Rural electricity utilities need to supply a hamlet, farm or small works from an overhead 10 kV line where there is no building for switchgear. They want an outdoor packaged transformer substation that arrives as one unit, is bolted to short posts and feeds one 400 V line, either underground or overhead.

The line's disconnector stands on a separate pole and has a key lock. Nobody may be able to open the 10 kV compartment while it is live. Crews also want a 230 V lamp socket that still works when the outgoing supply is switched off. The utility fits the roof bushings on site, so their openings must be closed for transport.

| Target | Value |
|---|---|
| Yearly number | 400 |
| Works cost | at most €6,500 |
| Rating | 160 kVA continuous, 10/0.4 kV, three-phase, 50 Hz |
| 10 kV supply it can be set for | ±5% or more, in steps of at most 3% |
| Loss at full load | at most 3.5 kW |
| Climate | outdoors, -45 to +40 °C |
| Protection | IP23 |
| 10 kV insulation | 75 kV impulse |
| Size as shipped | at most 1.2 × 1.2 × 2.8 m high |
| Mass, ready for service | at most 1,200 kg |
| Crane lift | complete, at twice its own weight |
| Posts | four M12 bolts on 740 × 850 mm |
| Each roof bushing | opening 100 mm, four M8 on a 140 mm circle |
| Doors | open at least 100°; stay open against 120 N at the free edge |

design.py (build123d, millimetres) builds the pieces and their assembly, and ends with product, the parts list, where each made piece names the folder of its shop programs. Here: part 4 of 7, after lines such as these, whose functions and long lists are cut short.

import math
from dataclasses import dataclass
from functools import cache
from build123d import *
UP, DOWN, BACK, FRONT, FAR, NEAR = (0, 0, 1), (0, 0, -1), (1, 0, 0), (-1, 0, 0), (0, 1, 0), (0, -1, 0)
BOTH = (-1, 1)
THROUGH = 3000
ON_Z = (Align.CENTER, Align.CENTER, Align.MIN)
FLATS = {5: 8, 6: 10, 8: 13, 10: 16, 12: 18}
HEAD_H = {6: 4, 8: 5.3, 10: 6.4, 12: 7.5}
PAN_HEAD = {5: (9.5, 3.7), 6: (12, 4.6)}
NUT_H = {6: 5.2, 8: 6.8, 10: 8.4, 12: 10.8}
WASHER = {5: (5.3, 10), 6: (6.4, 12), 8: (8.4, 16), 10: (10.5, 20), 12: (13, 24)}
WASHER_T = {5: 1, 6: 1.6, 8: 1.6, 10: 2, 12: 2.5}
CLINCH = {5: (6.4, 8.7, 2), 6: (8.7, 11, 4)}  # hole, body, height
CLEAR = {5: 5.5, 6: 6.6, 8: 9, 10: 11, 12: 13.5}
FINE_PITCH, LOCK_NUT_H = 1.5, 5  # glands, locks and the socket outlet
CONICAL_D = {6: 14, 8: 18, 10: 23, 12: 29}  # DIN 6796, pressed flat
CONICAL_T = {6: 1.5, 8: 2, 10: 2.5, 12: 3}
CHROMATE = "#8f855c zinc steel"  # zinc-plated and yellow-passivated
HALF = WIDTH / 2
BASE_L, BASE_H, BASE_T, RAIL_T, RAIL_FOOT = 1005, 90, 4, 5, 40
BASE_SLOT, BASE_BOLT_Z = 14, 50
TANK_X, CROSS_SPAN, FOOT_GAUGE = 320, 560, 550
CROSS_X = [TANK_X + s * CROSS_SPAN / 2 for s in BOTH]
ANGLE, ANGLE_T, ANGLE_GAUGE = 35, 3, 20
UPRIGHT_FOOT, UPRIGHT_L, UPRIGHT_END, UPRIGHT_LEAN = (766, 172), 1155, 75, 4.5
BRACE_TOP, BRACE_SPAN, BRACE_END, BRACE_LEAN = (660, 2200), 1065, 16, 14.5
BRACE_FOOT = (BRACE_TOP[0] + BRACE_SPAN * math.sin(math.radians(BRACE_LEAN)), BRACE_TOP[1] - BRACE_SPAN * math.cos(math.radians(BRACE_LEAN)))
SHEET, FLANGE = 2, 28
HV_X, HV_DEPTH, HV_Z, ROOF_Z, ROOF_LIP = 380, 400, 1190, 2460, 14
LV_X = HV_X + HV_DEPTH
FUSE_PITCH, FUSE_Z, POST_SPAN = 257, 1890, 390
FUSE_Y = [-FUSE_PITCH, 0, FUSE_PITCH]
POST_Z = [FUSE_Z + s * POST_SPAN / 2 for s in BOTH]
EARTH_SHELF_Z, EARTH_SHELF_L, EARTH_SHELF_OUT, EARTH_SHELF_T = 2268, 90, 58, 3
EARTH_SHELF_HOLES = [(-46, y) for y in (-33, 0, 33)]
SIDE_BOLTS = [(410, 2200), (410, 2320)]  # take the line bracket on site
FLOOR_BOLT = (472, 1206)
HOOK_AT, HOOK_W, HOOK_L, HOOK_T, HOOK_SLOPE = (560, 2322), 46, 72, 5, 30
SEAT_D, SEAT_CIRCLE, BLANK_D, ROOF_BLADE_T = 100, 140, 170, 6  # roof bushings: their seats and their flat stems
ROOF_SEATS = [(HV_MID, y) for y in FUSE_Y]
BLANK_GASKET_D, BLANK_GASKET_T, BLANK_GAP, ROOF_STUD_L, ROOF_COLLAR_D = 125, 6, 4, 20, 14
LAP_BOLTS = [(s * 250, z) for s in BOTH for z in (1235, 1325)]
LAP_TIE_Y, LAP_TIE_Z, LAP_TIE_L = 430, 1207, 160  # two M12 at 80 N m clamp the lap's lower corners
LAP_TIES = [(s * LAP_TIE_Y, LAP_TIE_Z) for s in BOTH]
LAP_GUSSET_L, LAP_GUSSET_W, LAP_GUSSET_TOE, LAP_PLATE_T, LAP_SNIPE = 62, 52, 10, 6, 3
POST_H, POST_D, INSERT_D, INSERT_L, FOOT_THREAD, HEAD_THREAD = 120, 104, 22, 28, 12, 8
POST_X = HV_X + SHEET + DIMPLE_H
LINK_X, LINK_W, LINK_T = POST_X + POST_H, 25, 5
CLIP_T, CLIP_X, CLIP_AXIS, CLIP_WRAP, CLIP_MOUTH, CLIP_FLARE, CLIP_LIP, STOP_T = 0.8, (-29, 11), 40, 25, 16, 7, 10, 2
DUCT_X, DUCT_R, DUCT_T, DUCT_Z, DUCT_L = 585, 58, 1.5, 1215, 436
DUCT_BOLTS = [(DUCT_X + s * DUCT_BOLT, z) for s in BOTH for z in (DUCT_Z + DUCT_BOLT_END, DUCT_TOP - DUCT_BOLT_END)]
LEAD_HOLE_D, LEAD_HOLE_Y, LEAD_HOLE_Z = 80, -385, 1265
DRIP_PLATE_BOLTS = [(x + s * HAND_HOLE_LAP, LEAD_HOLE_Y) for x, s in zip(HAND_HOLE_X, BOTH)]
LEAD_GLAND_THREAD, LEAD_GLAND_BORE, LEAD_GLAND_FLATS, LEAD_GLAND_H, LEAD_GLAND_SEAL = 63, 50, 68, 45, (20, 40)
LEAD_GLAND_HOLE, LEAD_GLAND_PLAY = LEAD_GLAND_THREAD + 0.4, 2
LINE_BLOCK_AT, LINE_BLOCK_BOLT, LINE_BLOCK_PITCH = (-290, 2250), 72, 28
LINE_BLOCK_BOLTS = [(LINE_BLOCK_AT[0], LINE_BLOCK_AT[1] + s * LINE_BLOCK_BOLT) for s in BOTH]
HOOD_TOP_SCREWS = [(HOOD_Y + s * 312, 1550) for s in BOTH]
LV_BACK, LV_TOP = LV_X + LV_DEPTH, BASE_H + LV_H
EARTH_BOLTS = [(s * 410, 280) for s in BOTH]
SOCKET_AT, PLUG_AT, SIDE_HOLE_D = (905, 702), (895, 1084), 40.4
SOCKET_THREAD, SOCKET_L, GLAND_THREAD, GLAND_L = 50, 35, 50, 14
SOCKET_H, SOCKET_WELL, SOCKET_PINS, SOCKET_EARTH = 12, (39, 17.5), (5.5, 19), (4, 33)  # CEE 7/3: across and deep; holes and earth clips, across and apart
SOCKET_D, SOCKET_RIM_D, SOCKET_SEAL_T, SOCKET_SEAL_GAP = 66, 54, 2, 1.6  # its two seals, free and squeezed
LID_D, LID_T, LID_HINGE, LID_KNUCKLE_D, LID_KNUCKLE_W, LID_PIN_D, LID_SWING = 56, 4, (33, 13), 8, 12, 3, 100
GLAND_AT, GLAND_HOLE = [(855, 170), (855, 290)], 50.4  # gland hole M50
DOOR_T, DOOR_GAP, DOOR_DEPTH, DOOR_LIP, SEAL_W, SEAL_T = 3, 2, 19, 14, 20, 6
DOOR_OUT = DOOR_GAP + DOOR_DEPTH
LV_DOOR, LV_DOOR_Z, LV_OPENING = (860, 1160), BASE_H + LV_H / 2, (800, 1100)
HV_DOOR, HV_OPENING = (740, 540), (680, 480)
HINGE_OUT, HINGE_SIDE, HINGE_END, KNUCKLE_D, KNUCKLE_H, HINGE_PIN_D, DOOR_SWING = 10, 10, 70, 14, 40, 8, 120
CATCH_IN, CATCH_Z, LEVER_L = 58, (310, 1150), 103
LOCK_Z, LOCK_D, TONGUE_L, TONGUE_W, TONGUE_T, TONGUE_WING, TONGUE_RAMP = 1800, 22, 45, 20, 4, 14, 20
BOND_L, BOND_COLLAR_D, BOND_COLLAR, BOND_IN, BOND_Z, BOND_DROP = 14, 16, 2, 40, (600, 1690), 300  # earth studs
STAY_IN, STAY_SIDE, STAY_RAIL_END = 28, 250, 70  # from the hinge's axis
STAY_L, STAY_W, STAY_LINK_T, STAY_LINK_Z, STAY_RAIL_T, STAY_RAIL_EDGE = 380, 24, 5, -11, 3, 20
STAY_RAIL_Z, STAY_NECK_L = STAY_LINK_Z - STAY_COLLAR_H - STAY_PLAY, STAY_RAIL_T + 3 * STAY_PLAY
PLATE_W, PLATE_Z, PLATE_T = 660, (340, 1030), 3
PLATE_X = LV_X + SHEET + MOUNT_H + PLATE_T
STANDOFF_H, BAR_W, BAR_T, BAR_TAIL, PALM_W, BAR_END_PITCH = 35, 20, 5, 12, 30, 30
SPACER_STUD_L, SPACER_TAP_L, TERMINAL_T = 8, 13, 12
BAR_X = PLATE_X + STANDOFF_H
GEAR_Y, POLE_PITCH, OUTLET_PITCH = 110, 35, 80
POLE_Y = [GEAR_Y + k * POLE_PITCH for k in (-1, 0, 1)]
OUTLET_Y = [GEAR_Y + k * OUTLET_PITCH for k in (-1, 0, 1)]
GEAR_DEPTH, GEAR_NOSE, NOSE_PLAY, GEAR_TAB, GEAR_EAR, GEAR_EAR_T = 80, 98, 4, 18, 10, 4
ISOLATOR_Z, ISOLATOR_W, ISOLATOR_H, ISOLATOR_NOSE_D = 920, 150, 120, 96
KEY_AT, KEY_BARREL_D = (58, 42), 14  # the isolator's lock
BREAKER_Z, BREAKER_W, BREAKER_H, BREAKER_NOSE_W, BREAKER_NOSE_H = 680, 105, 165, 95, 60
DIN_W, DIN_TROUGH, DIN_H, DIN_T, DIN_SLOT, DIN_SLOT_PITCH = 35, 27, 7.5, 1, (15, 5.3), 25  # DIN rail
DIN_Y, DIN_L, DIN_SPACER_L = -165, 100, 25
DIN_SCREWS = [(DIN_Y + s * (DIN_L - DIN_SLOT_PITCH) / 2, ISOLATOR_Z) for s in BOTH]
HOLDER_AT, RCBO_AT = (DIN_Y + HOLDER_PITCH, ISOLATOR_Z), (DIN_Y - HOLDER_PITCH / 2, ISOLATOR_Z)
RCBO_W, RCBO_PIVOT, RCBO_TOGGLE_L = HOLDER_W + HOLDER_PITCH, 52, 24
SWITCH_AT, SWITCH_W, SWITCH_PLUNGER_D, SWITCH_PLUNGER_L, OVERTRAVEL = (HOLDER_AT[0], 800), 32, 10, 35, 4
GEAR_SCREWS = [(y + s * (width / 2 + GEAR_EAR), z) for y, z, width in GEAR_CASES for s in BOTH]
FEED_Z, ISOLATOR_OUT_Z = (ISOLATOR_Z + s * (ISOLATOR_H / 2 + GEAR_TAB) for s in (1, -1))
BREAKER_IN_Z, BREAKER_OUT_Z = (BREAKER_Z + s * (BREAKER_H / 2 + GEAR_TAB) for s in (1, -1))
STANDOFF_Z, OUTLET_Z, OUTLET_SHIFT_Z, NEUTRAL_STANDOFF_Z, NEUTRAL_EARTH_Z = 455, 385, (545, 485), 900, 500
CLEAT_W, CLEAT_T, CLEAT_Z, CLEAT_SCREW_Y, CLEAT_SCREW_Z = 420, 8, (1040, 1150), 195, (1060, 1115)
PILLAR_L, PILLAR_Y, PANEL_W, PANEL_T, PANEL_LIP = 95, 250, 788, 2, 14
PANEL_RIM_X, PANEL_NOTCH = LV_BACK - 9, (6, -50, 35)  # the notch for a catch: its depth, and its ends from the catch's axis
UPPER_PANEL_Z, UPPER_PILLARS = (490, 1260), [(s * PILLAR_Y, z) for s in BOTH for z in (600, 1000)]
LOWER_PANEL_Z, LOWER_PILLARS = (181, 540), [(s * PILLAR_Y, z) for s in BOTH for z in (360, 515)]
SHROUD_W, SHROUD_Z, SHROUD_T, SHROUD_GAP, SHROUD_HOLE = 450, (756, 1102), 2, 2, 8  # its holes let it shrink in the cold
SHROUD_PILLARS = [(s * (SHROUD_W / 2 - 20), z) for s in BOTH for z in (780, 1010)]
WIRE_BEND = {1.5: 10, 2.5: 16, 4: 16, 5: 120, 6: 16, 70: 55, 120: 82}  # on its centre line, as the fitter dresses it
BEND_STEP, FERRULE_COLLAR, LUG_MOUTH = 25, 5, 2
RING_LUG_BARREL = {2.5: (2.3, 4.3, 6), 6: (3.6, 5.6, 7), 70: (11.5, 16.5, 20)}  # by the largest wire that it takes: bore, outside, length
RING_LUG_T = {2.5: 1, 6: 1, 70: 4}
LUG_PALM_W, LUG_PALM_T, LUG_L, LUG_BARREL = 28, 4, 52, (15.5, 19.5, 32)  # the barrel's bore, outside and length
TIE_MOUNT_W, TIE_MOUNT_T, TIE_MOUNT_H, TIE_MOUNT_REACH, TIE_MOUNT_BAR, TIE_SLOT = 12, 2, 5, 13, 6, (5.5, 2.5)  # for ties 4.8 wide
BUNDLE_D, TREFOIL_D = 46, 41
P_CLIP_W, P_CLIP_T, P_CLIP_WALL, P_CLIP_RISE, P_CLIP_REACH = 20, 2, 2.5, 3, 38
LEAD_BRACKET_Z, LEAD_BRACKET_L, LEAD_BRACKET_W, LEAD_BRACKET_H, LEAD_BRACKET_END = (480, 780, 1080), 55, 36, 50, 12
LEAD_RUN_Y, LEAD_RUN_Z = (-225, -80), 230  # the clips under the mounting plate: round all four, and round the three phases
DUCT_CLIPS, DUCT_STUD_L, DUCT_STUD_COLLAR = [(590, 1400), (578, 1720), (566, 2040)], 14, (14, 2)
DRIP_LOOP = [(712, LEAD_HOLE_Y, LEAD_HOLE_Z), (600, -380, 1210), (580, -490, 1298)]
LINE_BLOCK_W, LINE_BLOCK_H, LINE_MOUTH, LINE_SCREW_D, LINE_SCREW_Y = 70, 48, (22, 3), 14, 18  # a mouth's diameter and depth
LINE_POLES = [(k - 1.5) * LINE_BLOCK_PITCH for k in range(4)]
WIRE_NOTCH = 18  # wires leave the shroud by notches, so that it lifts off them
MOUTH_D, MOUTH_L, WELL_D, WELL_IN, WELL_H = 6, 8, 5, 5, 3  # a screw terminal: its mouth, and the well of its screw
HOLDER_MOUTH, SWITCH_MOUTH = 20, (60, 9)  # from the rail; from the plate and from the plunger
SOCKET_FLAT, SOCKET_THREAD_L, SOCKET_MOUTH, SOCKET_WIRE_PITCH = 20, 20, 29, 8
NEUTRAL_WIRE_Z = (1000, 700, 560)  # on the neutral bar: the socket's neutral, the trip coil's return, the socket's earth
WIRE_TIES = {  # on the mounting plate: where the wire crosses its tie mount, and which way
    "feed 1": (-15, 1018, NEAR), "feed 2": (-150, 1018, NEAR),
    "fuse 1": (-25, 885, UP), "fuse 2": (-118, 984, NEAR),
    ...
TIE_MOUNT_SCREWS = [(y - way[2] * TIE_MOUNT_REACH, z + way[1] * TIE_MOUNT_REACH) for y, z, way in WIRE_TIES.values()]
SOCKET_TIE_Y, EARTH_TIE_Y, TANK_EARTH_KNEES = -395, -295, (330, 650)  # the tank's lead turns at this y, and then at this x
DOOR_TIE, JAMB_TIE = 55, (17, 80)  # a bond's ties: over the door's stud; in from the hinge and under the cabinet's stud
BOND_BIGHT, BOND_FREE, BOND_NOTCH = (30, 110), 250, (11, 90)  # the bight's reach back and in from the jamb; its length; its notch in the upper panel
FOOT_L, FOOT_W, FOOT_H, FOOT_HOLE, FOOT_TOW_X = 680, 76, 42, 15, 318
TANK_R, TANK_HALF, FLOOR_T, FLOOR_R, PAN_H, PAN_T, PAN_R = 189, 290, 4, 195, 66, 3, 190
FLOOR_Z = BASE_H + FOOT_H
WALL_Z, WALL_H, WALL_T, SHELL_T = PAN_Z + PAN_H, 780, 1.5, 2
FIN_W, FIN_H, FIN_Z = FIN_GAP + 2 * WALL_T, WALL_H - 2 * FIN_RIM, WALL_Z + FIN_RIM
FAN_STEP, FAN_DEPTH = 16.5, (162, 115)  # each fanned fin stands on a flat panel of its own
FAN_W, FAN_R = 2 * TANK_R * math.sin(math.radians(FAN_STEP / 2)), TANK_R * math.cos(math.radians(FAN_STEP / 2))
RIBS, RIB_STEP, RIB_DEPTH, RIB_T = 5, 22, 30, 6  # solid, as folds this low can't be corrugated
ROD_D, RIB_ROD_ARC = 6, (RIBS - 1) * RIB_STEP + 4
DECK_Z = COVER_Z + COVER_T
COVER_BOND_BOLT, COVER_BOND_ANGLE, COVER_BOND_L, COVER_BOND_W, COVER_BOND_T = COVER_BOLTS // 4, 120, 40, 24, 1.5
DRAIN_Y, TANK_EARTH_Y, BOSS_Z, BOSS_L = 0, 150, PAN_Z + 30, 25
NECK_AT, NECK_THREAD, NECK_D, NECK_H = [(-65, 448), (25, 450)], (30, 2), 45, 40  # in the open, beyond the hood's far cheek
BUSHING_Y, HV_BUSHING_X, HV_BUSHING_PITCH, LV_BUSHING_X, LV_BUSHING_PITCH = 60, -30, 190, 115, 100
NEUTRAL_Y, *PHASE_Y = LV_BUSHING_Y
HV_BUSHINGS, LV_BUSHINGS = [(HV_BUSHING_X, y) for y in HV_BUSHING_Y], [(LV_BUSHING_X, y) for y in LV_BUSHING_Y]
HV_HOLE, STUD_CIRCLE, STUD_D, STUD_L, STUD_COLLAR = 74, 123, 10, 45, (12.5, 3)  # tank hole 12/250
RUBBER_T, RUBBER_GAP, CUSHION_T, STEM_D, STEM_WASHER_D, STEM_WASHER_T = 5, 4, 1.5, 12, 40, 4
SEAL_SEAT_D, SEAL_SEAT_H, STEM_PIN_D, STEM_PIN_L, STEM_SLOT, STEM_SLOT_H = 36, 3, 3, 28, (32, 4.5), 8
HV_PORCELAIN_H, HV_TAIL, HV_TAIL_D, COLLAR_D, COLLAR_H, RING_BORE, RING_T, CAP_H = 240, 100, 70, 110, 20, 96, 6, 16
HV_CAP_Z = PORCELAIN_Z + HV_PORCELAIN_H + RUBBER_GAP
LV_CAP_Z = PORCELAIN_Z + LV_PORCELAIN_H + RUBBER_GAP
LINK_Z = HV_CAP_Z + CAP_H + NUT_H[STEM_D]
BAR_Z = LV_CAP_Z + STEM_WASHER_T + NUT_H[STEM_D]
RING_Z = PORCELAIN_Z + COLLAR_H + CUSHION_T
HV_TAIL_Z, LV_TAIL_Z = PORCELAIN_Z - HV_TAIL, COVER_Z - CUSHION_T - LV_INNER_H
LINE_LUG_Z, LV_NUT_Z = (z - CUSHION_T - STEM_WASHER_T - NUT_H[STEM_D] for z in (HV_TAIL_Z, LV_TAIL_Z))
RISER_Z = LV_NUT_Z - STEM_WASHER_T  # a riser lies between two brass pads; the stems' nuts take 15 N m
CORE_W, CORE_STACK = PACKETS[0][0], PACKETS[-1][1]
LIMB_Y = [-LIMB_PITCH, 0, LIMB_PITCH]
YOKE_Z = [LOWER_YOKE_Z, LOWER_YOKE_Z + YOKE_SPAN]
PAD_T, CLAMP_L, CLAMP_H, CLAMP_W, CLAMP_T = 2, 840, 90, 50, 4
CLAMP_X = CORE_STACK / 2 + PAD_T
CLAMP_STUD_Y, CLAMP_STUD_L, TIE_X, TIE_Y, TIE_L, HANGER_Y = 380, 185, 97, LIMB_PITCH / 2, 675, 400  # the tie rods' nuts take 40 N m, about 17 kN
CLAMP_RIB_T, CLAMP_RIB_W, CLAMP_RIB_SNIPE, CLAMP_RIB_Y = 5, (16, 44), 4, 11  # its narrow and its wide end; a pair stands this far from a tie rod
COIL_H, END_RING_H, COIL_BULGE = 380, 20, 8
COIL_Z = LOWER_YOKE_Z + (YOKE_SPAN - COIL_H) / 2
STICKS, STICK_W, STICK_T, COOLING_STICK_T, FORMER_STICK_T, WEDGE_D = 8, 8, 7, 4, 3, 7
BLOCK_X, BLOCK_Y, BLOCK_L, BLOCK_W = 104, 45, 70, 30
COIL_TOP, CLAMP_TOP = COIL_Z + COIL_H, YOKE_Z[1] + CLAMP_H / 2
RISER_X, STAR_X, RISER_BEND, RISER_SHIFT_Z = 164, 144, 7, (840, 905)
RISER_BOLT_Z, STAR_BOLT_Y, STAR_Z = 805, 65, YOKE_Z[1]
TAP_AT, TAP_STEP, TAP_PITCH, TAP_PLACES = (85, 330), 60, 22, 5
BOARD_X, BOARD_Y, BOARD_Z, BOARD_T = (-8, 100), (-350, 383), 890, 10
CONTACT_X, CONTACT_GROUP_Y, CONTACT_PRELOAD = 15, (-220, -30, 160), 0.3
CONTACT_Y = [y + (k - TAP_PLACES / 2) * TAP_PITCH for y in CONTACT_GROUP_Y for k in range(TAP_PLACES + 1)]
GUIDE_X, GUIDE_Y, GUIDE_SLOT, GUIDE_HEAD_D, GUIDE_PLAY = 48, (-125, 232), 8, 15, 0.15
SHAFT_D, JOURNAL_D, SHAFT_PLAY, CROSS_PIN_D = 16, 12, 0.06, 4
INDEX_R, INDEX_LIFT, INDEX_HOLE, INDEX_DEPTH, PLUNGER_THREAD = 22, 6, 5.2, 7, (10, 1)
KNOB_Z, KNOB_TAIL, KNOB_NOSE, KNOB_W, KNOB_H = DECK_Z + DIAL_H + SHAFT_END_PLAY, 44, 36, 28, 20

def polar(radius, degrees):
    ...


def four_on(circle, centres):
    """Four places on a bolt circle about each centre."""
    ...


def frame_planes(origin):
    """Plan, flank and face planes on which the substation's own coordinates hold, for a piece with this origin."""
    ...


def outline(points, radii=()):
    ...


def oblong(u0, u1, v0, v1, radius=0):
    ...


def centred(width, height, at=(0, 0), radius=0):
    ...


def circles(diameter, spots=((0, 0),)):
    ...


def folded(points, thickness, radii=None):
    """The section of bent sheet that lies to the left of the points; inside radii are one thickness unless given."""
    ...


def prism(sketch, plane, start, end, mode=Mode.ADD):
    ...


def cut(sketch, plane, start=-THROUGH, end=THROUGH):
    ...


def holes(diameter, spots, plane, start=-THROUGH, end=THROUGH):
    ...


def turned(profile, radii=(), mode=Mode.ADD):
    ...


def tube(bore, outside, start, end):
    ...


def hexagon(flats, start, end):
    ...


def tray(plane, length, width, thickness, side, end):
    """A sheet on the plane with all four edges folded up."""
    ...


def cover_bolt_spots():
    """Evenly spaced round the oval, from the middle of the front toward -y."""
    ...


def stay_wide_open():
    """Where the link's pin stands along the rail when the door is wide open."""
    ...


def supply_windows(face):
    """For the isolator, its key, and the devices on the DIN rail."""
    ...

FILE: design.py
def panel(inner_x, heights, catch_z):
    """A guard over the live parts, whose sides are turned out to the door's jambs; gives the flank and face planes of its origin."""
    plan, flank, face = frame_planes((inner_x, 0, LV_DOOR_Z))
    half, (depth, below, above) = PANEL_W / 2, PANEL_NOTCH
    prism(folded([(PANEL_RIM_X, half), (inner_x, half), (inner_x, -half), (PANEL_RIM_X, -half)], PANEL_T), plan, *heights)
    cut(oblong(PANEL_RIM_X - depth, LV_BACK, catch_z + below, catch_z + above), flank, 0)
    return flank, face


def make_upper_panel():
    """Laps over the lower panel and two of its screws: neither comes off without tripping the breaker."""
    (low, high), x, bend = UPPER_PANEL_Z, PLATE_X + PILLAR_L + PANEL_T, 2 * PANEL_T
    with BuildPart() as guard:
        flank, face = panel(x - PANEL_T, (low + bend, high - bend), CATCH_Z[1])
        prism(folded([(x - PANEL_LIP, low), (x, low), (x, high), (x - PANEL_LIP, high)], PANEL_T), flank, bend - PANEL_W / 2, PANEL_W / 2 - bend)
        holes(CLEAR[6], UPPER_PILLARS, face)
        supply_windows(face)
        cut(centred(BREAKER_NOSE_W + NOSE_PLAY, BREAKER_NOSE_H + NOSE_PLAY, (GEAR_Y, BREAKER_Z), 3), face)
        cut(centred(2 * BOND_NOTCH[0], BOND_NOTCH[1], (PANEL_RIM_X, BOND_Z[0] + BOND_DROP - JAMB_TIE[1] - BOND_NOTCH[1] / 3), 5), flank, end=0)  # for the door's bond
    return guard.part


def make_lower_panel():
    (low, high), x, bend = LOWER_PANEL_Z, PLATE_X + GEAR_DEPTH, 2 * PANEL_T
    with BuildPart() as guard:
        flank, face = panel(x, (low + bend, UPPER_PANEL_Z[0] - PANEL_T), CATCH_Z[0])
        prism(folded([(x, high), (x, low), (PANEL_RIM_X, low)], PANEL_T), flank, bend - PANEL_W / 2, PANEL_W / 2 - bend)
        holes(CLEAR[6], LOWER_PILLARS, face)
    return guard.part


def make_supply_shroud():
    """Boxes in all that stays live when the breaker has tripped: feed bars, isolator terminals, link bars, the breaker's inputs, the socket's breaker, the LV fuse and the panel switch."""
    (low, high), x = SHROUD_Z, PLATE_X + GEAR_DEPTH + SHROUD_T
    plan, flank, face = frame_planes((x, 0, (low + high) / 2))
    depth = x - LV_X - SHEET - CLEAT_T - SHROUD_GAP
    with BuildPart() as shroud:
        tray(Plane((0, 0, 0), FAR, FRONT), SHROUD_W, high - low, SHROUD_T, depth, depth)
        cut(oblong(LV_X, PLATE_X + SHROUD_GAP, PLATE_Z[0], PLATE_Z[1] + SHROUD_GAP), flank)
        cut(centred(BREAKER_W + 2 * SHROUD_GAP, 4 * SHROUD_T, (GEAR_Y, low)), face)
        cut(centred(BAR_W + 2 * SHROUD_GAP, 4 * SHROUD_T, (NEUTRAL_Y, low)), face, end=BAR_X + BAR_T + SHROUD_GAP)
        cut(centred(4 * WIRE_NOTCH, WIRE_NOTCH, (PLATE_X - WIRE_NOTCH, WIRE_TIES["socket 1"][1]), 6), flank, 0)
        cut(centred(4 * WIRE_NOTCH, WIRE_NOTCH, (PLATE_X - WIRE_NOTCH, SWITCH_AT[0] + SWITCH_MOUTH[1]), 6), plan, end=SWITCH_AT[1])
        holes(SHROUD_HOLE, SHROUD_PILLARS, face)
        holes(SWITCH_PLUNGER_D + NOSE_PLAY, [SWITCH_AT], face)
        supply_windows(face)
    return shroud.part


def spacer(size, flats, length):
    """A stud below and a tapped hole above."""
    with BuildPart() as part:
        hexagon(flats, 0, length)
        prism(circles(size), Plane.XY, -SPACER_STUD_L, 0)
        holes(size, [(0, 0)], Plane.XY, length - SPACER_TAP_L)
    return part.part


@cache
def make_panel_pillar():
    return spacer(6, 13, PILLAR_L)


@cache
def make_short_pillar():
    return spacer(6, 13, GEAR_DEPTH)


@cache
def make_rail_spacer():
    return spacer(5, 10, DIN_SPACER_L)


@cache
def make_bar_standoff():
    return spacer(6, 27, STANDOFF_H)


@cache
def make_cable_lug():
    """Lug M10 for 120 mm2; the barrel points down, and is drawn full of its conductor."""
    (bore, outside, length), half = LUG_BARREL, LUG_PALM_W / 2
    with BuildPart() as lug:
        prism(oblong(-half, half, length - LUG_L - LUG_PALM_T, half, 4), Plane.YZ, 0, LUG_PALM_T)
        prism(circles(outside, [(outside / 2, 0)]), Plane.XY, -LUG_L, length - LUG_L)
        holes(bore, [(outside / 2, 0)], Plane.XY, -LUG_L, LUG_MOUTH - LUG_L)
        holes(WASHER[10][0], [(0, 0)], Plane.YZ)
    return lug.part


def make_line_terminal():
    """Covered four-pole block at which the leads of the duct meet the overhead line; each pole has a capped screw and a mouth on either side, whose membrane the lead pierces."""
    (mouth, depth), half = LINE_MOUTH, LINE_BLOCK_W / 2
    with BuildPart() as block:
        prism(centred(LINE_BLOCK_W, 4 * LINE_BLOCK_PITCH + 8, radius=4), Plane.YZ, 0, LINE_BLOCK_H)
        prism(centred(24, 2 * LINE_BLOCK_BOLT + 20, radius=4), Plane.YZ, 0, GEAR_EAR_T)
        holes(CLEAR[6], [(0, s * LINE_BLOCK_BOLT) for s in BOTH], Plane.YZ)
        for start in (-half, half - depth):
            holes(mouth, [(LINE_BLOCK_H / 2, z) for z in LINE_POLES], Plane.XZ, start, start + depth)
        holes(LINE_SCREW_D, [(s * LINE_SCREW_Y, z) for s in BOTH for z in LINE_POLES], Plane.YZ, LINE_BLOCK_H - WELL_H)
    return block.part


def make_socket_outlet():
    """Sealed earthed socket to CEE 7/3, with three screwless terminals in the side of its closed back, and the ears of its lid's hinge at the top."""
    (well, depth), (hole, pins), (clip, clips), r = SOCKET_WELL, SOCKET_PINS, SOCKET_EARTH, SOCKET_THREAD / 2
    floor, (y, z), knuckle = SOCKET_H - depth, LID_HINGE, LID_KNUCKLE_D / 2
    with BuildPart() as socket:
        prism(outline([(y - knuckle, 0), (y + knuckle, 0), (y + knuckle, z + knuckle), (y - knuckle, z + knuckle)], [0, 0, 3, 3]), Plane.YZ, -LID_KNUCKLE_W, LID_KNUCKLE_W)
        cut(centred(LID_KNUCKLE_W + 0.4, THROUGH), Plane.XY, 5)
        holes(LID_PIN_D + 0.1, [LID_HINGE], Plane.YZ)
        turned([(0, -SOCKET_L), (r, -SOCKET_L), (r, 0), (SOCKET_D / 2, 0), (SOCKET_D / 2, 5), (SOCKET_RIM_D / 2, SOCKET_H), (well / 2, SOCKET_H), (well / 2, floor), (0, floor)])
        holes(hole, [(s * pins / 2, 0) for s in BOTH], Plane.XY, floor - 20)
        for s in BOTH:
            prism(centred(clip, clip, (0, s * (clips + clip) / 2)), Plane.XY, floor, SOCKET_H - 2)
        cut(oblong(-r, -SOCKET_FLAT, -r, r), Plane.XY, end=-SOCKET_THREAD_L)
        holes(MOUTH_D, [(k * SOCKET_WIRE_PITCH, -SOCKET_MOUTH) for k in (-1, 0, 1)], Plane.YZ, end=MOUTH_L - SOCKET_FLAT)
    return socket.part


def make_socket_lid():
    """A spring in its hinge shuts it on its seal."""
    under, (y, z), half = SOCKET_H + SOCKET_SEAL_GAP, LID_HINGE, LID_KNUCKLE_W / 2
    top = under + LID_T
    with BuildPart() as lid:
        turned([(0, under), (LID_D / 2, under), (LID_D / 2, top), (half, top), (half, top + 2), (0, top + 2)], [0, 0, 2, 0, 1])
        prism(oblong(-y, y, under, z + LID_PIN_D), Plane.YZ, -half, half)  # the hinge's arm, and a tab for the finger
        prism(circles(LID_KNUCKLE_D, [LID_HINGE]), Plane.YZ, -half, half)
        prism(circles(LID_PIN_D, [LID_HINGE]), Plane.YZ, -LID_KNUCKLE_W, LID_KNUCKLE_W)
    return lid.part


def make_socket_seal(bore, outside):
    with BuildPart() as seal:
        tube(bore, outside, -SOCKET_SEAL_T / 2, SOCKET_SEAL_T / 2)
    return seal.part


def make_blind_grommet():
    r = SIDE_HOLE_D / 2
    with BuildPart() as grommet:
        turned([(0, 1), (r - 3, 1), (r - 3, -SHEET - 4), (r - 1, -SHEET - 4), (r + 2, -SHEET), (r, -SHEET), (r, 0), (28, 0), (26, 4), (0, 4)])
    return grommet.part


def make_duct_grommet():
    """Its membrane is cut to the bundle of leads, which passes it aslant."""
    r, rim = LEAD_HOLE_D / 2, 2.5
    inside, outside = (Vector(x - DUCT_X, z - LEAD_HOLE_Z, -HALF - y) for x, y, z in DRIP_LOOP[1:])
    with BuildPart() as grommet:
        turned([(0, -SHEET), (r - rim, -SHEET), (r - 1, -SHEET - rim), (r + 1, -SHEET - rim), (r + 3, -SHEET), (r, -SHEET), (r, 0), (r + 5, 0), (r + 4, rim), (r - 1, rim), (r - rim, 0), (0, 0)])
        holes(BUNDLE_D + LEAD_GLAND_PLAY, [(0, 0)], Plane(inside, z_dir=outside - inside))
    return grommet.part


def make_lead_gland():
    """Seals and grips each of the four outgoing leads, which share one hole so that the steel stays cool; its rubber insert and ring are drawn as part of it, and the insert's four holes as one."""
    r, cap, (low, high) = LEAD_GLAND_THREAD / 2, LEAD_GLAND_FLATS / 2 - 1, LEAD_GLAND_SEAL
    with BuildPart() as gland:
        turned([(0, -GLAND_L), (r, -GLAND_L), (r, low), (cap, low), (cap, LEAD_GLAND_H), (0, LEAD_GLAND_H)], [0, 0, 0, 0, 6])
        hexagon(LEAD_GLAND_FLATS, 0, 8)
        hexagon(LEAD_GLAND_FLATS, low, low + 16)
        holes(LEAD_GLAND_BORE, [(0, 0)], Plane.XY, end=low)
        holes(LEAD_GLAND_BORE, [(0, 0)], Plane.XY, high)
        holes(BUNDLE_D, [(0, 0)], Plane.XY)
    return gland.part


@cache
def make_cable_gland():
    """Gland M50 x 1.5, stopped by its plug until the cable comes."""
    with BuildPart() as gland:
        turned([(19, -GLAND_L), (GLAND_THREAD / 2, -GLAND_L), (GLAND_THREAD / 2, 16), (27, 16), (27, 34), (20, 42), (17, 42), (17, 38), (0, 38), (0, 30), (19, 30)])
        hexagon(55, 0, 8)
        holes(38, [(0, 0)], Plane.XY, 0, 8)
    return gland.part


# Standard parts


def chamfered_hexagon(size, height):
    r = FLATS[size] / 2
    hexagon(FLATS[size], 0, height)
    turned([(0, 0), (r, 0), (1.2 * r, 0.15 * r), (1.2 * r, height - 0.15 * r), (r, height), (0, height)], mode=Mode.INTERSECT)


@cache
def make_bolt(size, length):
    with BuildPart() as bolt:
        chamfered_hexagon(size, HEAD_H[size])
        turned([(0, -length), (size / 2 - 0.6, -length), (size / 2, 0.6 - length), (size / 2, 0), (0, 0)])
    return bolt.part


@cache
def make_pan_screw(size, length):
    head, height = PAN_HEAD[size]
    with BuildPart() as screw:
        turned([(head / 2, height), (0, height), (0, -length), (size / 2 - 0.6, -length), (size / 2, 0.6 - length), (size / 2, 0), (head / 2, 0)], [0.55 * height])
        for cross in ((size, 1), (1, size)):
            cut(centred(*cross), Plane.XY, height / 2)
    return screw.part


@cache
def make_nut(size):
    with BuildPart() as nut:
        chamfered_hexagon(size, NUT_H[size])
        holes(size, [(0, 0)], Plane.XY)
    return nut.part


@cache
def make_lock_nut(size, flats):
    with BuildPart() as nut:
        hexagon(flats, 0, LOCK_NUT_H)
        holes(size, [(0, 0)], Plane.XY)
    return nut.part


@cache
def make_washer(size):
    with BuildPart() as washer:
        tube(*WASHER[size], 0, WASHER_T[size])
    return washer.part


@cache
def make_conical_washer(size):
    with BuildPart() as washer:
        tube(WASHER[size][0], CONICAL_D[size], 0, CONICAL_T[size])
    return washer.part


def ring_lug_mouth(size, area):
    """Where the lead leaves a ring lug, along +x."""
    _, outside, length = RING_LUG_BARREL[area]
    return CONICAL_D[size] / 2 + 2 + length, 0, outside / 2


@cache
def make_ring_lug(size, area):
    """Its barrel is drawn full of its conductor."""
    (bore, outside, length), (hole, palm), mouth = RING_LUG_BARREL[area], WASHER[size], ring_lug_mouth(size, area)[0]
    with BuildPart() as lug:
        prism(circles(palm), Plane.XY, 0, RING_LUG_T[area])
        prism(oblong(0, mouth, -bore / 2, bore / 2), Plane.XY, 0, RING_LUG_T[area])
        prism(circles(outside - 0.2, [(0, outside / 2)]), Plane.YZ, mouth - length, mouth)
        holes(bore, [(0, outside / 2)], Plane.YZ, mouth - LUG_MOUTH)
        holes(hole, [(0, 0)], Plane.XY)
    return lug.part


def p_clip_eye(bore):
    """Where the leads run through a clip, along y."""
    return P_CLIP_REACH, 0, bore / 2 + P_CLIP_RISE


@cache
def make_p_clip(bore):
    """Its rubber liner is drawn as part of it."""
    eye, half = [p_clip_eye(bore)[::2]], P_CLIP_W / 2
    with BuildPart() as clip:
        prism(outline([(-half, -half), (P_CLIP_REACH, -half), (P_CLIP_REACH, half), (-half, half)], [6, 0, 0, 6]), Plane.XY, 0, P_CLIP_T)
        prism(circles(bore + 2 * P_CLIP_WALL, eye), Plane.XZ, -half, half)
        holes(bore, eye, Plane.XZ)
        holes(CLEAR[6], [(0, 0)], Plane.XY)
    return clip.part


@cache
def make_tie_mount():
    """The wire lies along y on its bar."""
    (slot, height), half = TIE_SLOT, TIE_MOUNT_W / 2
    near, far = (TIE_MOUNT_REACH + s * TIE_MOUNT_BAR / 2 for s in BOTH)
    with BuildPart() as mount:
        prism(outline([(-half, -half), (far, -half), (far, half), (-half, half)], [4, 0, 0, 4]), Plane.XY, 0, TIE_MOUNT_T)
        prism(oblong(near, far, -half, half), Plane.XY, 0, TIE_MOUNT_H)
        cut(oblong(half, far, -slot / 2, slot / 2), Plane.XY, 0, height)
        holes(CLEAR[5], [(0, 0)], Plane.XY)
    return mount.part


@cache
def make_e_clip(groove, outside, thickness):
    mouth = 0.85 * groove
    with BuildPart() as clip:
        tube(groove, outside, 0, thickness)
        cut(oblong(-outside, 0, -mouth / 2, mouth / 2), Plane.XY)
    return clip.part


@cache
def make_clinch_nut(size):
    shank, body, height = CLINCH[size]
    with BuildPart() as nut:
        tube(size, body, 0, height)
        tube(size, shank, -0.9, 0)
    return nut.part


@cache
def make_threaded_rod(size, length):
    with BuildPart() as rod:
        prism(circles(size), Plane.XY, -length, 0)
    return rod.part


@cache
def make_weld_stud():
    """With the collar that the weld leaves."""
    (collar, height), r = STUD_COLLAR, STUD_D / 2
    with BuildPart() as stud:
        turned([(0, 0), (collar / 2, 0), (collar / 2, height - 1), (r, height), (r, STUD_L - 1), (r - 1, STUD_L), (0, STUD_L)])
    return stud.part


@cache
def make_collar_stud(size, length, collar, height):
    r = size / 2
    with BuildPart() as stud:
        turned([(0, 0), (collar / 2, 0), (collar / 2, height), (r, height), (r, length - 0.6), (r - 0.6, length), (0, length)])
    return stud.part


@cache
def make_cross_pin():
    with BuildPart() as pin:
        Cylinder(CROSS_PIN_D / 2, KNOB_W, align=ON_Z)
    return pin.part


@cache
def make_stem_pin():
    with BuildPart() as pin:
        prism(circles(STEM_PIN_D), Plane.YZ, -STEM_PIN_L / 2, STEM_PIN_L / 2)
    return pin.part


@cache
def make_rivet(grip):
    head = [(0, 2.4), (3.5, 2.4), (3.5, 0), (2, 0)]
    with BuildPart() as rivet:
        turned(head + [(r, -grip - z) for r, z in head[::-1]], [0, 2.3, 0, 0, 0, 0, 2.3])
    return rivet.part


def make_shaft_o_ring():
    with BuildPart() as ring:
        Torus(7.25, 1.25)
    return ring.part


# Places. A seat's z axis points out of the face that a piece lies on.


def seat(point, way, across=None):
    return Location(Plane(point, across or (FAR if way[0] else BACK), way))


def on_plan(z, spots, way=UP):
    return [seat((x, y, z), way) for x, y in spots]


def on_tank(z, spots, way=UP):
    return on_plan(z, [(TANK_X + x, y) for x, y in spots], way)


def on_face(x, spots, way=BACK):
    return [seat((x, y, z), way) for y, z in spots]


def on_flanks(spots, out=0, sides=BOTH):
    return [seat((x, s * (HALF + out), z), (0, s, 0)) for s in sides for x, z in spots]


def round_coils(coils, diameter, bulge=COIL_BULGE):
    """The places of the sticks that lie on this diameter."""
    angles = [360 * (k + 0.5) / STICKS for k in range(STICKS)]
    return [coil * Pos(0 if 90 < angle < 270 else bulge, 0, 0) * Rot(0, 0, angle) * Pos(diameter / 2, 0, 0) for coil in coils for angle in angles]


def over(places, height):
    return [place * Pos(0, 0, height) for place in places]


def behind(places, grip):
    return [place * Pos(0, 0, -grip) * Rot(180, 0, 0) for place in places]


def copies(piece, places):
    return [place * piece for place in places]


def nuts_on_conical(size, washers):
    return copies(make_nut(size), over(washers, CONICAL_T[size]))


def names(piece, count, first=1):
    return [f"{piece}-{first + k}" for k in range(count)]


def put(what, way, travel):
    return {"put": [what] if isinstance(what, str) else what, "from": list(way), "travel": travel}


def by_path(what, *moves):
    return {"put": [what] if isinstance(what, str) else what, "path": [list(move) for move in moves if Vector(*move).length > 0.001]}


def put_on_seats(piece, places, travel, first=1, onward=None):
    """Steps that bring each copy in along the axis of its seat; onward gives the rest of the way where that is shut in."""
    seated, ways = zip(names(piece, len(places), first), places), {}
    if onward:
        return [by_path(name, place.z_axis.direction * travel, *onward(place.position + place.z_axis.direction * travel)) for name, place in seated]
    for name, place in seated:
        ways.setdefault(tuple(round(c, 6) + 0 for c in place.z_axis.direction), []).append(name)
    return [put(batch, way, travel) for way, batch in ways.items()]


def conical_washers(size, *pieces):
    return {name: {"bought": f"conical spring washer DIN 6796 M{size}", "finish": CHROMATE, "material": "spring steel"} for name in pieces}


@dataclass
class Bolting:
    """Like screwed joints with a washer on each seat; with a grip, a nut on the other side, or on the washer."""

    name: str
    size: int
    length: int
    seats: list
    grip: float = 0
    nut_on_washer: bool = False
    pan_head: bool = False
    conical: bool = False

    def kind(self):
        return f"{self.name} {'screw' if self.pan_head else 'bolt'}"

    def ends(self):
        ends = over(self.seats, (CONICAL_T if self.conical else WASHER_T)[self.size]), behind(self.seats, self.grip)
        return ends[::-1] if self.nut_on_washer else ends

    def washers(self):
        return copies((make_conical_washer if self.conical else make_washer)(self.size), self.seats)

    def bolts(self):
        return copies((make_pan_screw if self.pan_head else make_bolt)(self.size, self.length), self.ends()[0])

    def nuts(self):
        return copies(make_nut(self.size), self.ends()[1])

    def pieces(self):
        sold_as = {f"{self.name} washer": f"ISO7089 M{self.size}", self.kind(): f"{'ISO7045' if self.pan_head else 'ISO4017'} M{self.size}x{self.length}"}
        if self.grip:
            sold_as[f"{self.name} nut"] = f"ISO4032 M{self.size}"
        listed = {name: {"bought": standard, "finish": CHROMATE} for name, standard in sold_as.items()}
        return listed | conical_washers(self.size, f"{self.name} washer") if self.conical else listed

    def steps(self, washer_side=None, far_side=None):
        tail = math.ceil(self.length - self.grip) + 1
        head_side, nut_side = (far_side, washer_side) if self.nut_on_washer else (washer_side, far_side)
        washers = put_on_seats(f"{self.name} washer", self.seats, tail if self.nut_on_washer else 10, onward=washer_side)
        bolts = put_on_seats(self.kind(), self.ends()[0], self.length + 2, onward=head_side)
        nuts = put_on_seats(f"{self.name} nut", self.ends()[1], tail, onward=nut_side) if self.grip else []
        return bolts + washers + nuts if self.nut_on_washer else washers + bolts + nuts


def bent(corners, radius):
    """The length of a wire that is bent to this radius at each corner, and points round each bend."""
    corners, points = [Vector(corner) for corner in corners], []
    length = sum((b - a).length for a, b in zip(corners, corners[1:]))
    for before, corner, after in zip(corners, corners[1:], corners[2:]):
        into, out = (corner - before).normalized(), (after - corner).normalized()
        half = math.radians(into.get_angle(out)) / 2
        reach, steps, inward = radius * math.tan(half), math.ceil(half / math.radians(BEND_STEP / 2)), (out - into * into.dot(out)).normalized()
        centre, spoke = corner - into * reach + inward * radius, radius / math.cos(half / steps)
        for k in range(steps):
            turn = (2 * k + 1) * half / steps
            points.append(centre + (into * math.sin(turn) - inward * math.cos(turn)) * spoke)
        length -= 2 * (reach - radius * half)
    return length, points


def xyz(vector):
    return [round(c, 2) + 0 for c in Vector(vector)]

class Harness:
    """Wires of one size that are cut, terminated and laid together, right after the step that puts a copy."""

    def __init__(self, name, after, size, dressed=True):
        self.name, self.after, self.size, self.dressed = name, after, size, dressed
        self.ends, self.holds, self.runs, self.wires, self.cables = {}, {}, [], [], []
        self.at = {}  # where the free length starts, by end or hold

    def end(self, name, on, by, at, out, **words):
        self.ends[name] = {"on": on, "by": by, "at": xyz(at), "out": xyz(out), **words}
        self.at[name] = Vector(at) + Vector(out) * (FERRULE_COLLAR if by == "ferrule" else 0)
        return self.at[name]

    def lug(self, name, on, drawn, place, size, area):
        return self.end(name, on, f"ring M{size}", (place * Pos(ring_lug_mouth(size, area))).position, place.x_axis.direction, drawn=drawn, row=xyz(place.z_axis.direction))

    def splice(self, name, at, along):
        self.ends[name], self.at[name] = {"by": "splice", "at": xyz(at), "along": xyz(along)}, Vector(at)

    def hold(self, name, at, along, **words):
        self.holds[name], self.at[name] = {**words, "at": xyz(at), "along": xyz(along)}, Vector(at)
        return self.at[name]

    def jog(self, start, end, way):
        """The two corners at which a wire that runs this way steps aside."""
        straight = Vector(way) * WIRE_BEND[self.size]
        return start + straight, end - straight

    def run(self, *way, **words):
        """Through ends and holds, and round the corners between them."""
        via, corners = [way[0]], [self.at[way[0]]]
        for stop in way[1:]:
            if isinstance(stop, str):
                length, points = bent([*corners, self.at[stop]], WIRE_BEND[self.size])
                via, corners = [*via, math.ceil(round(length, 1)), *map(xyz, points), stop], [self.at[stop]]
            else:
                corners.append(stop)
        self.runs.append({"via": via, "dressed": self.dressed, **words})

    def wire(self, net, start, end, kind, *amps):
        self.wires.append([net, start, end, f"{self.size} mm2 {kind}", *amps])

    def listed(self):
        return {"name": self.name, "after": self.after, "ends": self.ends, "holds": self.holds, "runs": self.runs, "wires": self.wires, "cables": self.cables}


if __name__ == "__main__":
    # Frame and cabinets
    both_sides = [(-HALF, Rot(0, 0, 0)), (HALF, Rot(0, 0, 180))]
    hook_out, hook_down = polar(1, 90 - HOOK_SLOPE)
    hook_tilt = seat((0, 0, 0), (0, hook_down, -hook_out), (0, -hook_out, -hook_down))
    hooks = [Pos(HOOK_AT[0], y, HOOK_AT[1]) * turn * hook_tilt for y, turn in both_sides]
    hv_rear = seat((LV_X, 0, FUSE_Z), BACK)
    hood_seats = on_face(HV_X + SHEET, HOOD_TOP_SCREWS)
    bar_window = seat((LV_X + SHEET, BUSHING_Y, BAR_Z), BACK, UP)
    cleat_seats = on_face(LV_X + SHEET + CLEAT_T, [(BUSHING_Y + s * CLEAT_SCREW_Y, z) for s in BOTH for z in CLEAT_SCREW_Z])
    socket_seat, plug_seat, duct_hole = on_flanks([SOCKET_AT, PLUG_AT, (DUCT_X, LEAD_HOLE_Z)], sides=[-1])
    socket = socket_seat * Pos(0, 0, SOCKET_SEAL_GAP)
    gland_seats, lead_gland = on_plan(BASE_H, GLAND_AT, DOWN), seat((LV_X - SHEET, LEAD_HOLE_Y, LEAD_HOLE_Z), FRONT)
    roof_studs = on_plan(ROOF_Z, four_on(SEAT_CIRCLE, ROOF_SEATS))
    roof_washers = over(roof_studs, BLANK_GAP + SHEET)

    # Doors
    lv_face, hv_face = LV_BACK + DOOR_OUT, LV_X + DOOR_OUT
    lv_hinge = (LV_BACK + HINGE_OUT, LV_DOOR[0] / 2 + HINGE_SIDE, LV_DOOR_Z)
    hv_hinge = (LV_X + HINGE_OUT, HV_DOOR[0] / 2 + HINGE_SIDE, FUSE_Z)
    hinges = [Pos(x, y, z + s * (door[1] / 2 - HINGE_END)) for (x, y, z), door in ((lv_hinge, LV_DOOR), (hv_hinge, HV_DOOR)) for s in BOTH]
    stays = [Pos(x - STAY_IN, y - STAY_SIDE, z + opening[1] / 2) for (x, y, z), opening in ((lv_hinge, LV_OPENING), (hv_hinge, HV_OPENING))]
    stay_beams = [Pos(wall - SHEET, 0, stay.position.Z) for wall, stay in zip((LV_BACK, LV_X), stays)]
    stay_pins = [stay * Pos(0, -STAY_L, STAY_LINK_Z) for stay in stays]
    keepers = [stay * Pos(0, stay_wide_open(), STAY_RAIL_Z - STAY_RAIL_T) for stay in stays]
    catches = on_face(lv_face, [(CATCH_IN - LV_DOOR[0] / 2, z) for z in CATCH_Z])
    lock = seat((hv_face, CATCH_IN - HV_DOOR[0] / 2, LOCK_Z), BACK)
    latches = [*catches, lock]
    bonds = [
        seat((lv_face - DOOR_T, LV_OPENING[0] / 2 - BOND_IN, BOND_Z[0]), FRONT, UP),
        seat((hv_face - DOOR_T, HV_OPENING[0] / 2 - BOND_IN, BOND_Z[1]), FRONT, UP),
        seat((LV_BACK - FLANGE, HALF - SHEET, BOND_Z[0] + BOND_DROP), NEAR, DOWN),
        seat((LV_X - SHEET, HV_OPENING[0] / 2 + BOND_IN, BOND_Z[1] + BOND_DROP), FRONT, DOWN),
    ]
    cover_seats = on_tank(DECK_Z, cover_bolt_spots())
    cover_link = cover_seats.pop(COVER_BOND_BOLT) * Rot(0, 0, COVER_BOND_ANGLE)
    bond_lugs, cover_bond = over(bonds, BOND_COLLAR), [cover_link * Pos(COVER_BOND_L, 0, 0)]
    door_ties = [bond * Pos(DOOR_TIE, 0, 0) for bond in bonds[:2]]
    jamb_ties = [seat((wall - SHEET, y - JAMB_TIE[0], z + BOND_DROP - JAMB_TIE[1]), FRONT, (0, -1, -1)) for wall, (_, y, _), z in zip((LV_BACK, LV_X), (lv_hinge, hv_hinge), BOND_Z)]
    bond_washers = over(bond_lugs, RING_LUG_T[6]) + over(cover_bond, BOND_COLLAR + COVER_BOND_T)

    # Fuse gear
    posts = [seat((POST_X, y, z), BACK, way) for z, way in zip(POST_Z, (DOWN, UP)) for y in FUSE_Y]
    post_heads = behind(posts, -POST_H)
    clips = over(posts, POST_H + LINK_T + STOP_T)
    fuse_x = LINK_X + LINK_T + STOP_T + CLIP_AXIS

    # Tank
    tank = Pos(TANK_X, 0, 0)
    halves = [tank, tank * Rot(0, 0, 180)]
    ends = [half * Pos(0, -TANK_HALF, 0) for half in halves]
    fans = [[end * Rot(0, 0, 180 + s * (90 - (k + 0.5) * FAN_STEP)) * Pos(-FAN_W / 2, FAN_R, WALL_Z) for end in ends for s in BOTH] for k in range(2)]
    ribs = [end * Rot(0, 0, 270 + (k - RIBS // 2) * RIB_STEP) * Pos(TANK_R + SHELL_T, 0, FIN_Z) for end in ends for k in range(RIBS)]
    rod_levels = (FIN_Z - ROD_D / 2, FIN_Z + FIN_H + ROD_D / 2)
    drain, tank_earth = on_face(TANK_X + PAN_R, [(DRAIN_Y, BOSS_Z), (TANK_EARTH_Y, BOSS_Z)])
    necks = on_tank(DECK_Z, NECK_AT)
    foot_spots = [(x, s * FOOT_GAUGE / 2) for s in BOTH for x in CROSS_X]

    # Bushings
    stud_spots = four_on(STUD_CIRCLE, HV_BUSHINGS)
    ring_washers = on_tank(RING_Z + RING_T, stud_spots)
    stem_cushions = on_tank(HV_TAIL_Z, HV_BUSHINGS, DOWN) + on_tank(LV_TAIL_Z, LV_BUSHINGS, DOWN)
    stem_washers = over(stem_cushions, CUSHION_T) + on_tank(LV_CAP_Z, LV_BUSHINGS)
    riser_pads = on_tank(LV_NUT_Z, LV_BUSHINGS, DOWN) + on_tank(RISER_Z - BAR_T, LV_BUSHINGS, DOWN)
    riser_washers = over(riser_pads[len(LV_BUSHINGS):], STEM_WASHER_T)
    line_lugs = [seat((TANK_X + x, y, LINE_LUG_Z), DOWN, FRONT) for x, y in HV_BUSHINGS]
    line_washers = over(line_lugs, RING_LUG_T[6])
    stem_seals = over(on_tank(HV_CAP_Z, HV_BUSHINGS) + on_tank(LV_CAP_Z, LV_BUSHINGS), -RUBBER_GAP / 2)
    stem_nuts = over(stem_washers, STEM_WASHER_T) + on_tank(HV_CAP_Z + CAP_H, HV_BUSHINGS)
    terminal_washers = on_tank(BAR_Z + BAR_T, LV_BUSHINGS) + on_tank(LINK_Z + LINK_T, HV_BUSHINGS)

    # Core and coils
    clamps = [half * Pos(CLAMP_X, 0, z) for z in YOKE_Z for half in halves]
    clamp_spots = [(s * CLAMP_STUD_Y, z) for z in YOKE_Z for s in BOTH]
    clamp_washers = [seat((TANK_X + s * (CLAMP_X + CLAMP_T), y, z), (s, 0, 0)) for y, z in clamp_spots for s in BOTH]
    tie_spots, hanger_spots = ([(a * TIE_X, b * y) for a in BOTH for b in BOTH] for y in (TIE_Y, HANGER_Y))
    rib_spots = [(a * TIE_Y + b * CLAMP_RIB_Y, 0) for a in BOTH for b in BOTH] + [(y + s * BLOCK_Y, 180) for y in LIMB_Y for s in BOTH]
    clamp_ribs = [clamp * Rot(flip, 0, 0) * Pos(CLAMP_T, y, 0) * Rot(turn, 0, 0) for clamp, flip in zip(clamps, (180, 180, 0, 0)) for y, turn in rib_spots]
    tie_washers = over(on_tank(YOKE_Z[1], tie_spots) + on_tank(YOKE_Z[0], tie_spots, DOWN), CLAMP_H / 2 + CLAMP_T)
    hanger_washers = on_tank(CLAMP_TOP - CLAMP_T, hanger_spots, DOWN)
    straps = [seat((TANK_X, s * TIE_Y, z + way[2] * CLAMP_H / 2), way) for z, way in zip(YOKE_Z, (DOWN, UP)) for s in BOTH]
    coils = on_tank(COIL_Z, [(0, y) for y in LIMB_Y])
    shields = [seat((TANK_X, s * TIE_Y, z + way[2] * CORE_W / 2), way) for z, way in zip(YOKE_Z, (UP, DOWN)) for s in BOTH]
    bar_laps = [seat((TANK_X + x - 2 * BAR_T, limb + y, z), FRONT) for x, y, z in ((STAR_X, STAR_BOLT_Y, STAR_Z), (RISER_X, 0, RISER_BOLT_Z)) for limb in LIMB_Y]
    block_spots = [(a * BLOCK_X, y + b * BLOCK_Y) for y in LIMB_Y for a in BOTH for b in BOTH]

    # Tap changer
    tap_x, tap_y = TANK_X + TAP_AT[0], TAP_AT[1]
    contact_spots, guide_spots = [(CONTACT_X, y) for y in CONTACT_Y], [(GUIDE_X, y) for y in GUIDE_Y]
    tap_lugs = [seat((TANK_X + x, y, BOARD_Z - BOARD_T), DOWN, FRONT) for x, y in contact_spots]
    tap_washers = over(tap_lugs, RING_LUG_T[6]) + on_tank(BOARD_Z - BOARD_T, guide_spots, DOWN)
    plunger = Pos(tap_x, tap_y + INDEX_R, KNOB_Z + KNOB_H)

    # LV gear and earthing
    bar_face, outlets = BAR_X + BAR_T, [(y, OUTLET_Z) for y in (NEUTRAL_Y, *OUTLET_Y)]
    poles = [(y, z) for y in POLE_Y for z in (FEED_Z, ISOLATOR_OUT_Z, BREAKER_IN_Z, BREAKER_OUT_Z)]
    live_lugs = [seat((bar_face, y, z), BACK, NEAR) for y, z in poles[:2]]
    *neutral_lugs, neutral_earth_lug = [seat((bar_face, NEUTRAL_Y, z), BACK, way) for z, way in zip((*NEUTRAL_WIRE_Z, NEUTRAL_EARTH_Z), (NEAR, FAR, NEAR, NEAR))]
    inner_earth_lug, outer_earth_lug = seat((LV_X + SHEET, *EARTH_BOLTS[0]), BACK, FAR), seat((LV_X, *EARTH_BOLTS[1]), FRONT, DOWN)
    tank_earth_lug = tank_earth * Pos(0, 0, BOSS_L)
    tie_mounts = [seat((PLATE_X, *screw), BACK, Vector(way).cross(Vector(BACK))) for screw, (_, _, way) in zip(TIE_MOUNT_SCREWS, WIRE_TIES.values())]
    tie_bridges = door_ties + jamb_ties + [seat((LV_X + SHEET, *spot), BACK, NEAR) for spot in ((SOCKET_TIE_Y, SOCKET_AT[1]), (EARTH_TIE_Y, EARTH_BOLTS[0][1]))]
    isolator_key = (PLATE_X + GEAR_NOSE, GEAR_Y + KEY_AT[0], ISOLATOR_Z + KEY_AT[1])
    din_face = PLATE_X + DIN_SPACER_L + DIN_H
    rcbo_pivot = (din_face + RCBO_PIVOT, *RCBO_AT)
    device_seats = on_face(PLATE_X + GEAR_EAR_T, GEAR_SCREWS) + over(tie_mounts, TIE_MOUNT_T) + on_face(din_face - DIN_H + DIN_T, DIN_SCREWS)
    bracket_face = LV_X + SHEET + LEAD_BRACKET_H
    low_clip, trefoil_clip = (seat((bracket_face, y, LEAD_RUN_Z - P_CLIP_REACH), BACK, UP) for y in LEAD_RUN_Y)
    lead_clips = [low_clip] + [seat((bracket_face, LEAD_HOLE_Y + P_CLIP_REACH, z), BACK, NEAR) for z in LEAD_BRACKET_Z]
    lead_brackets = [*lead_clips, trefoil_clip]
    duct_studs = [seat((x + P_CLIP_REACH, -HALF, z), NEAR, FRONT) for x, z in DUCT_CLIPS]
    duct_clips = over(duct_studs, DUCT_STUD_COLLAR[1])
    duct_clip_washers = over(duct_clips, P_CLIP_T)

    # The lap of the two cabinets
    lap_rib_z, lap_reach = LV_TOP - SHEET - LAP_PLATE_T / 2, SHEET + LAP_GUSSET_L + LAP_PLATE_T
    beside_ties = [LAP_TIE_Z + s * (CLEAR[12] + LAP_PLATE_T) / 2 for s in BOTH]
    lap_corners = [(FRONT, HALF - 2 * SHEET, z) for z in beside_ties] + [(BACK, HALF - SHEET, z) for z in beside_ties] + [(BACK, HALF - 3 * SHEET, lap_rib_z)]
    lap_gussets = [seat((LV_X + way[0] * SHEET, s * y, z), (0, 0, -s * way[0]), way) for way, y, z in lap_corners for s in BOTH]
    lap_seats = on_face(LV_X - lap_reach, LAP_TIES, FRONT) + on_face(LV_X + lap_reach, LAP_TIES)

    boltings = [
        base_fix := Bolting("Base", 12, 35, on_flanks([(x, BASE_BOLT_Z) for x in CROSS_X]), RAIL_T + BASE_T, True, conical=True),
        foot_fix := Bolting("Foot", 12, 70, on_plan(FLOOR_Z, foot_spots), FOOT_H + BASE_T, True, conical=True),
        upright_fix := Bolting("Upright", 10, 25, on_flanks([UPRIGHT_FOOT], ANGLE_T), ANGLE_T + BASE_T, True, conical=True),
        brace_fix := Bolting("Brace", 10, 25, on_flanks([BRACE_TOP, BRACE_FOOT], ANGLE_T), ANGLE_T + SHEET, True, conical=True),
        side_fix := Bolting("Line bracket", 10, 25, on_flanks(SIDE_BOLTS), SHEET, True),
        floor_fix := Bolting("HV floor", 6, 16, on_flanks([FLOOR_BOLT]), 2 * SHEET),
        lap_fix := Bolting("Cabinet", 10, 20, on_face(LV_X + SHEET, LAP_BOLTS), 2 * SHEET, conical=True),
        lap_tie_fix := Bolting("Lap tie", 12, LAP_TIE_L, lap_seats[2:], 2 * lap_reach, True, conical=True),
        arrester_fix := Bolting("Arrester earth", 8, 25, [Pos(HV_X, 0, 0) * place for place in on_plan(EARTH_SHELF_Z, EARTH_SHELF_HOLES)], EARTH_SHELF_T),
        earth_fix := Bolting("Earth", 12, 35, behind([inner_earth_lug], SHEET) + over([outer_earth_lug], RING_LUG_T[70]), SHEET + RING_LUG_T[70], True, conical=True),
        tank_earth_fix := Bolting("Tank earth", 12, 25, over([tank_earth_lug], RING_LUG_T[70]), conical=True),
        duct_fix := Bolting("Duct", 6, 16, on_flanks(DUCT_BOLTS, DUCT_T, [-1]), DUCT_T + SHEET, True),
        line_fix := Bolting("Line terminal", 6, 16, on_face(LV_X + GEAR_EAR_T, LINE_BLOCK_BOLTS), GEAR_EAR_T + SHEET),
        drip_fix := Bolting("Drip plate", 6, 12, on_plan(HV_Z - SHEET, DRIP_PLATE_BOLTS, DOWN)),
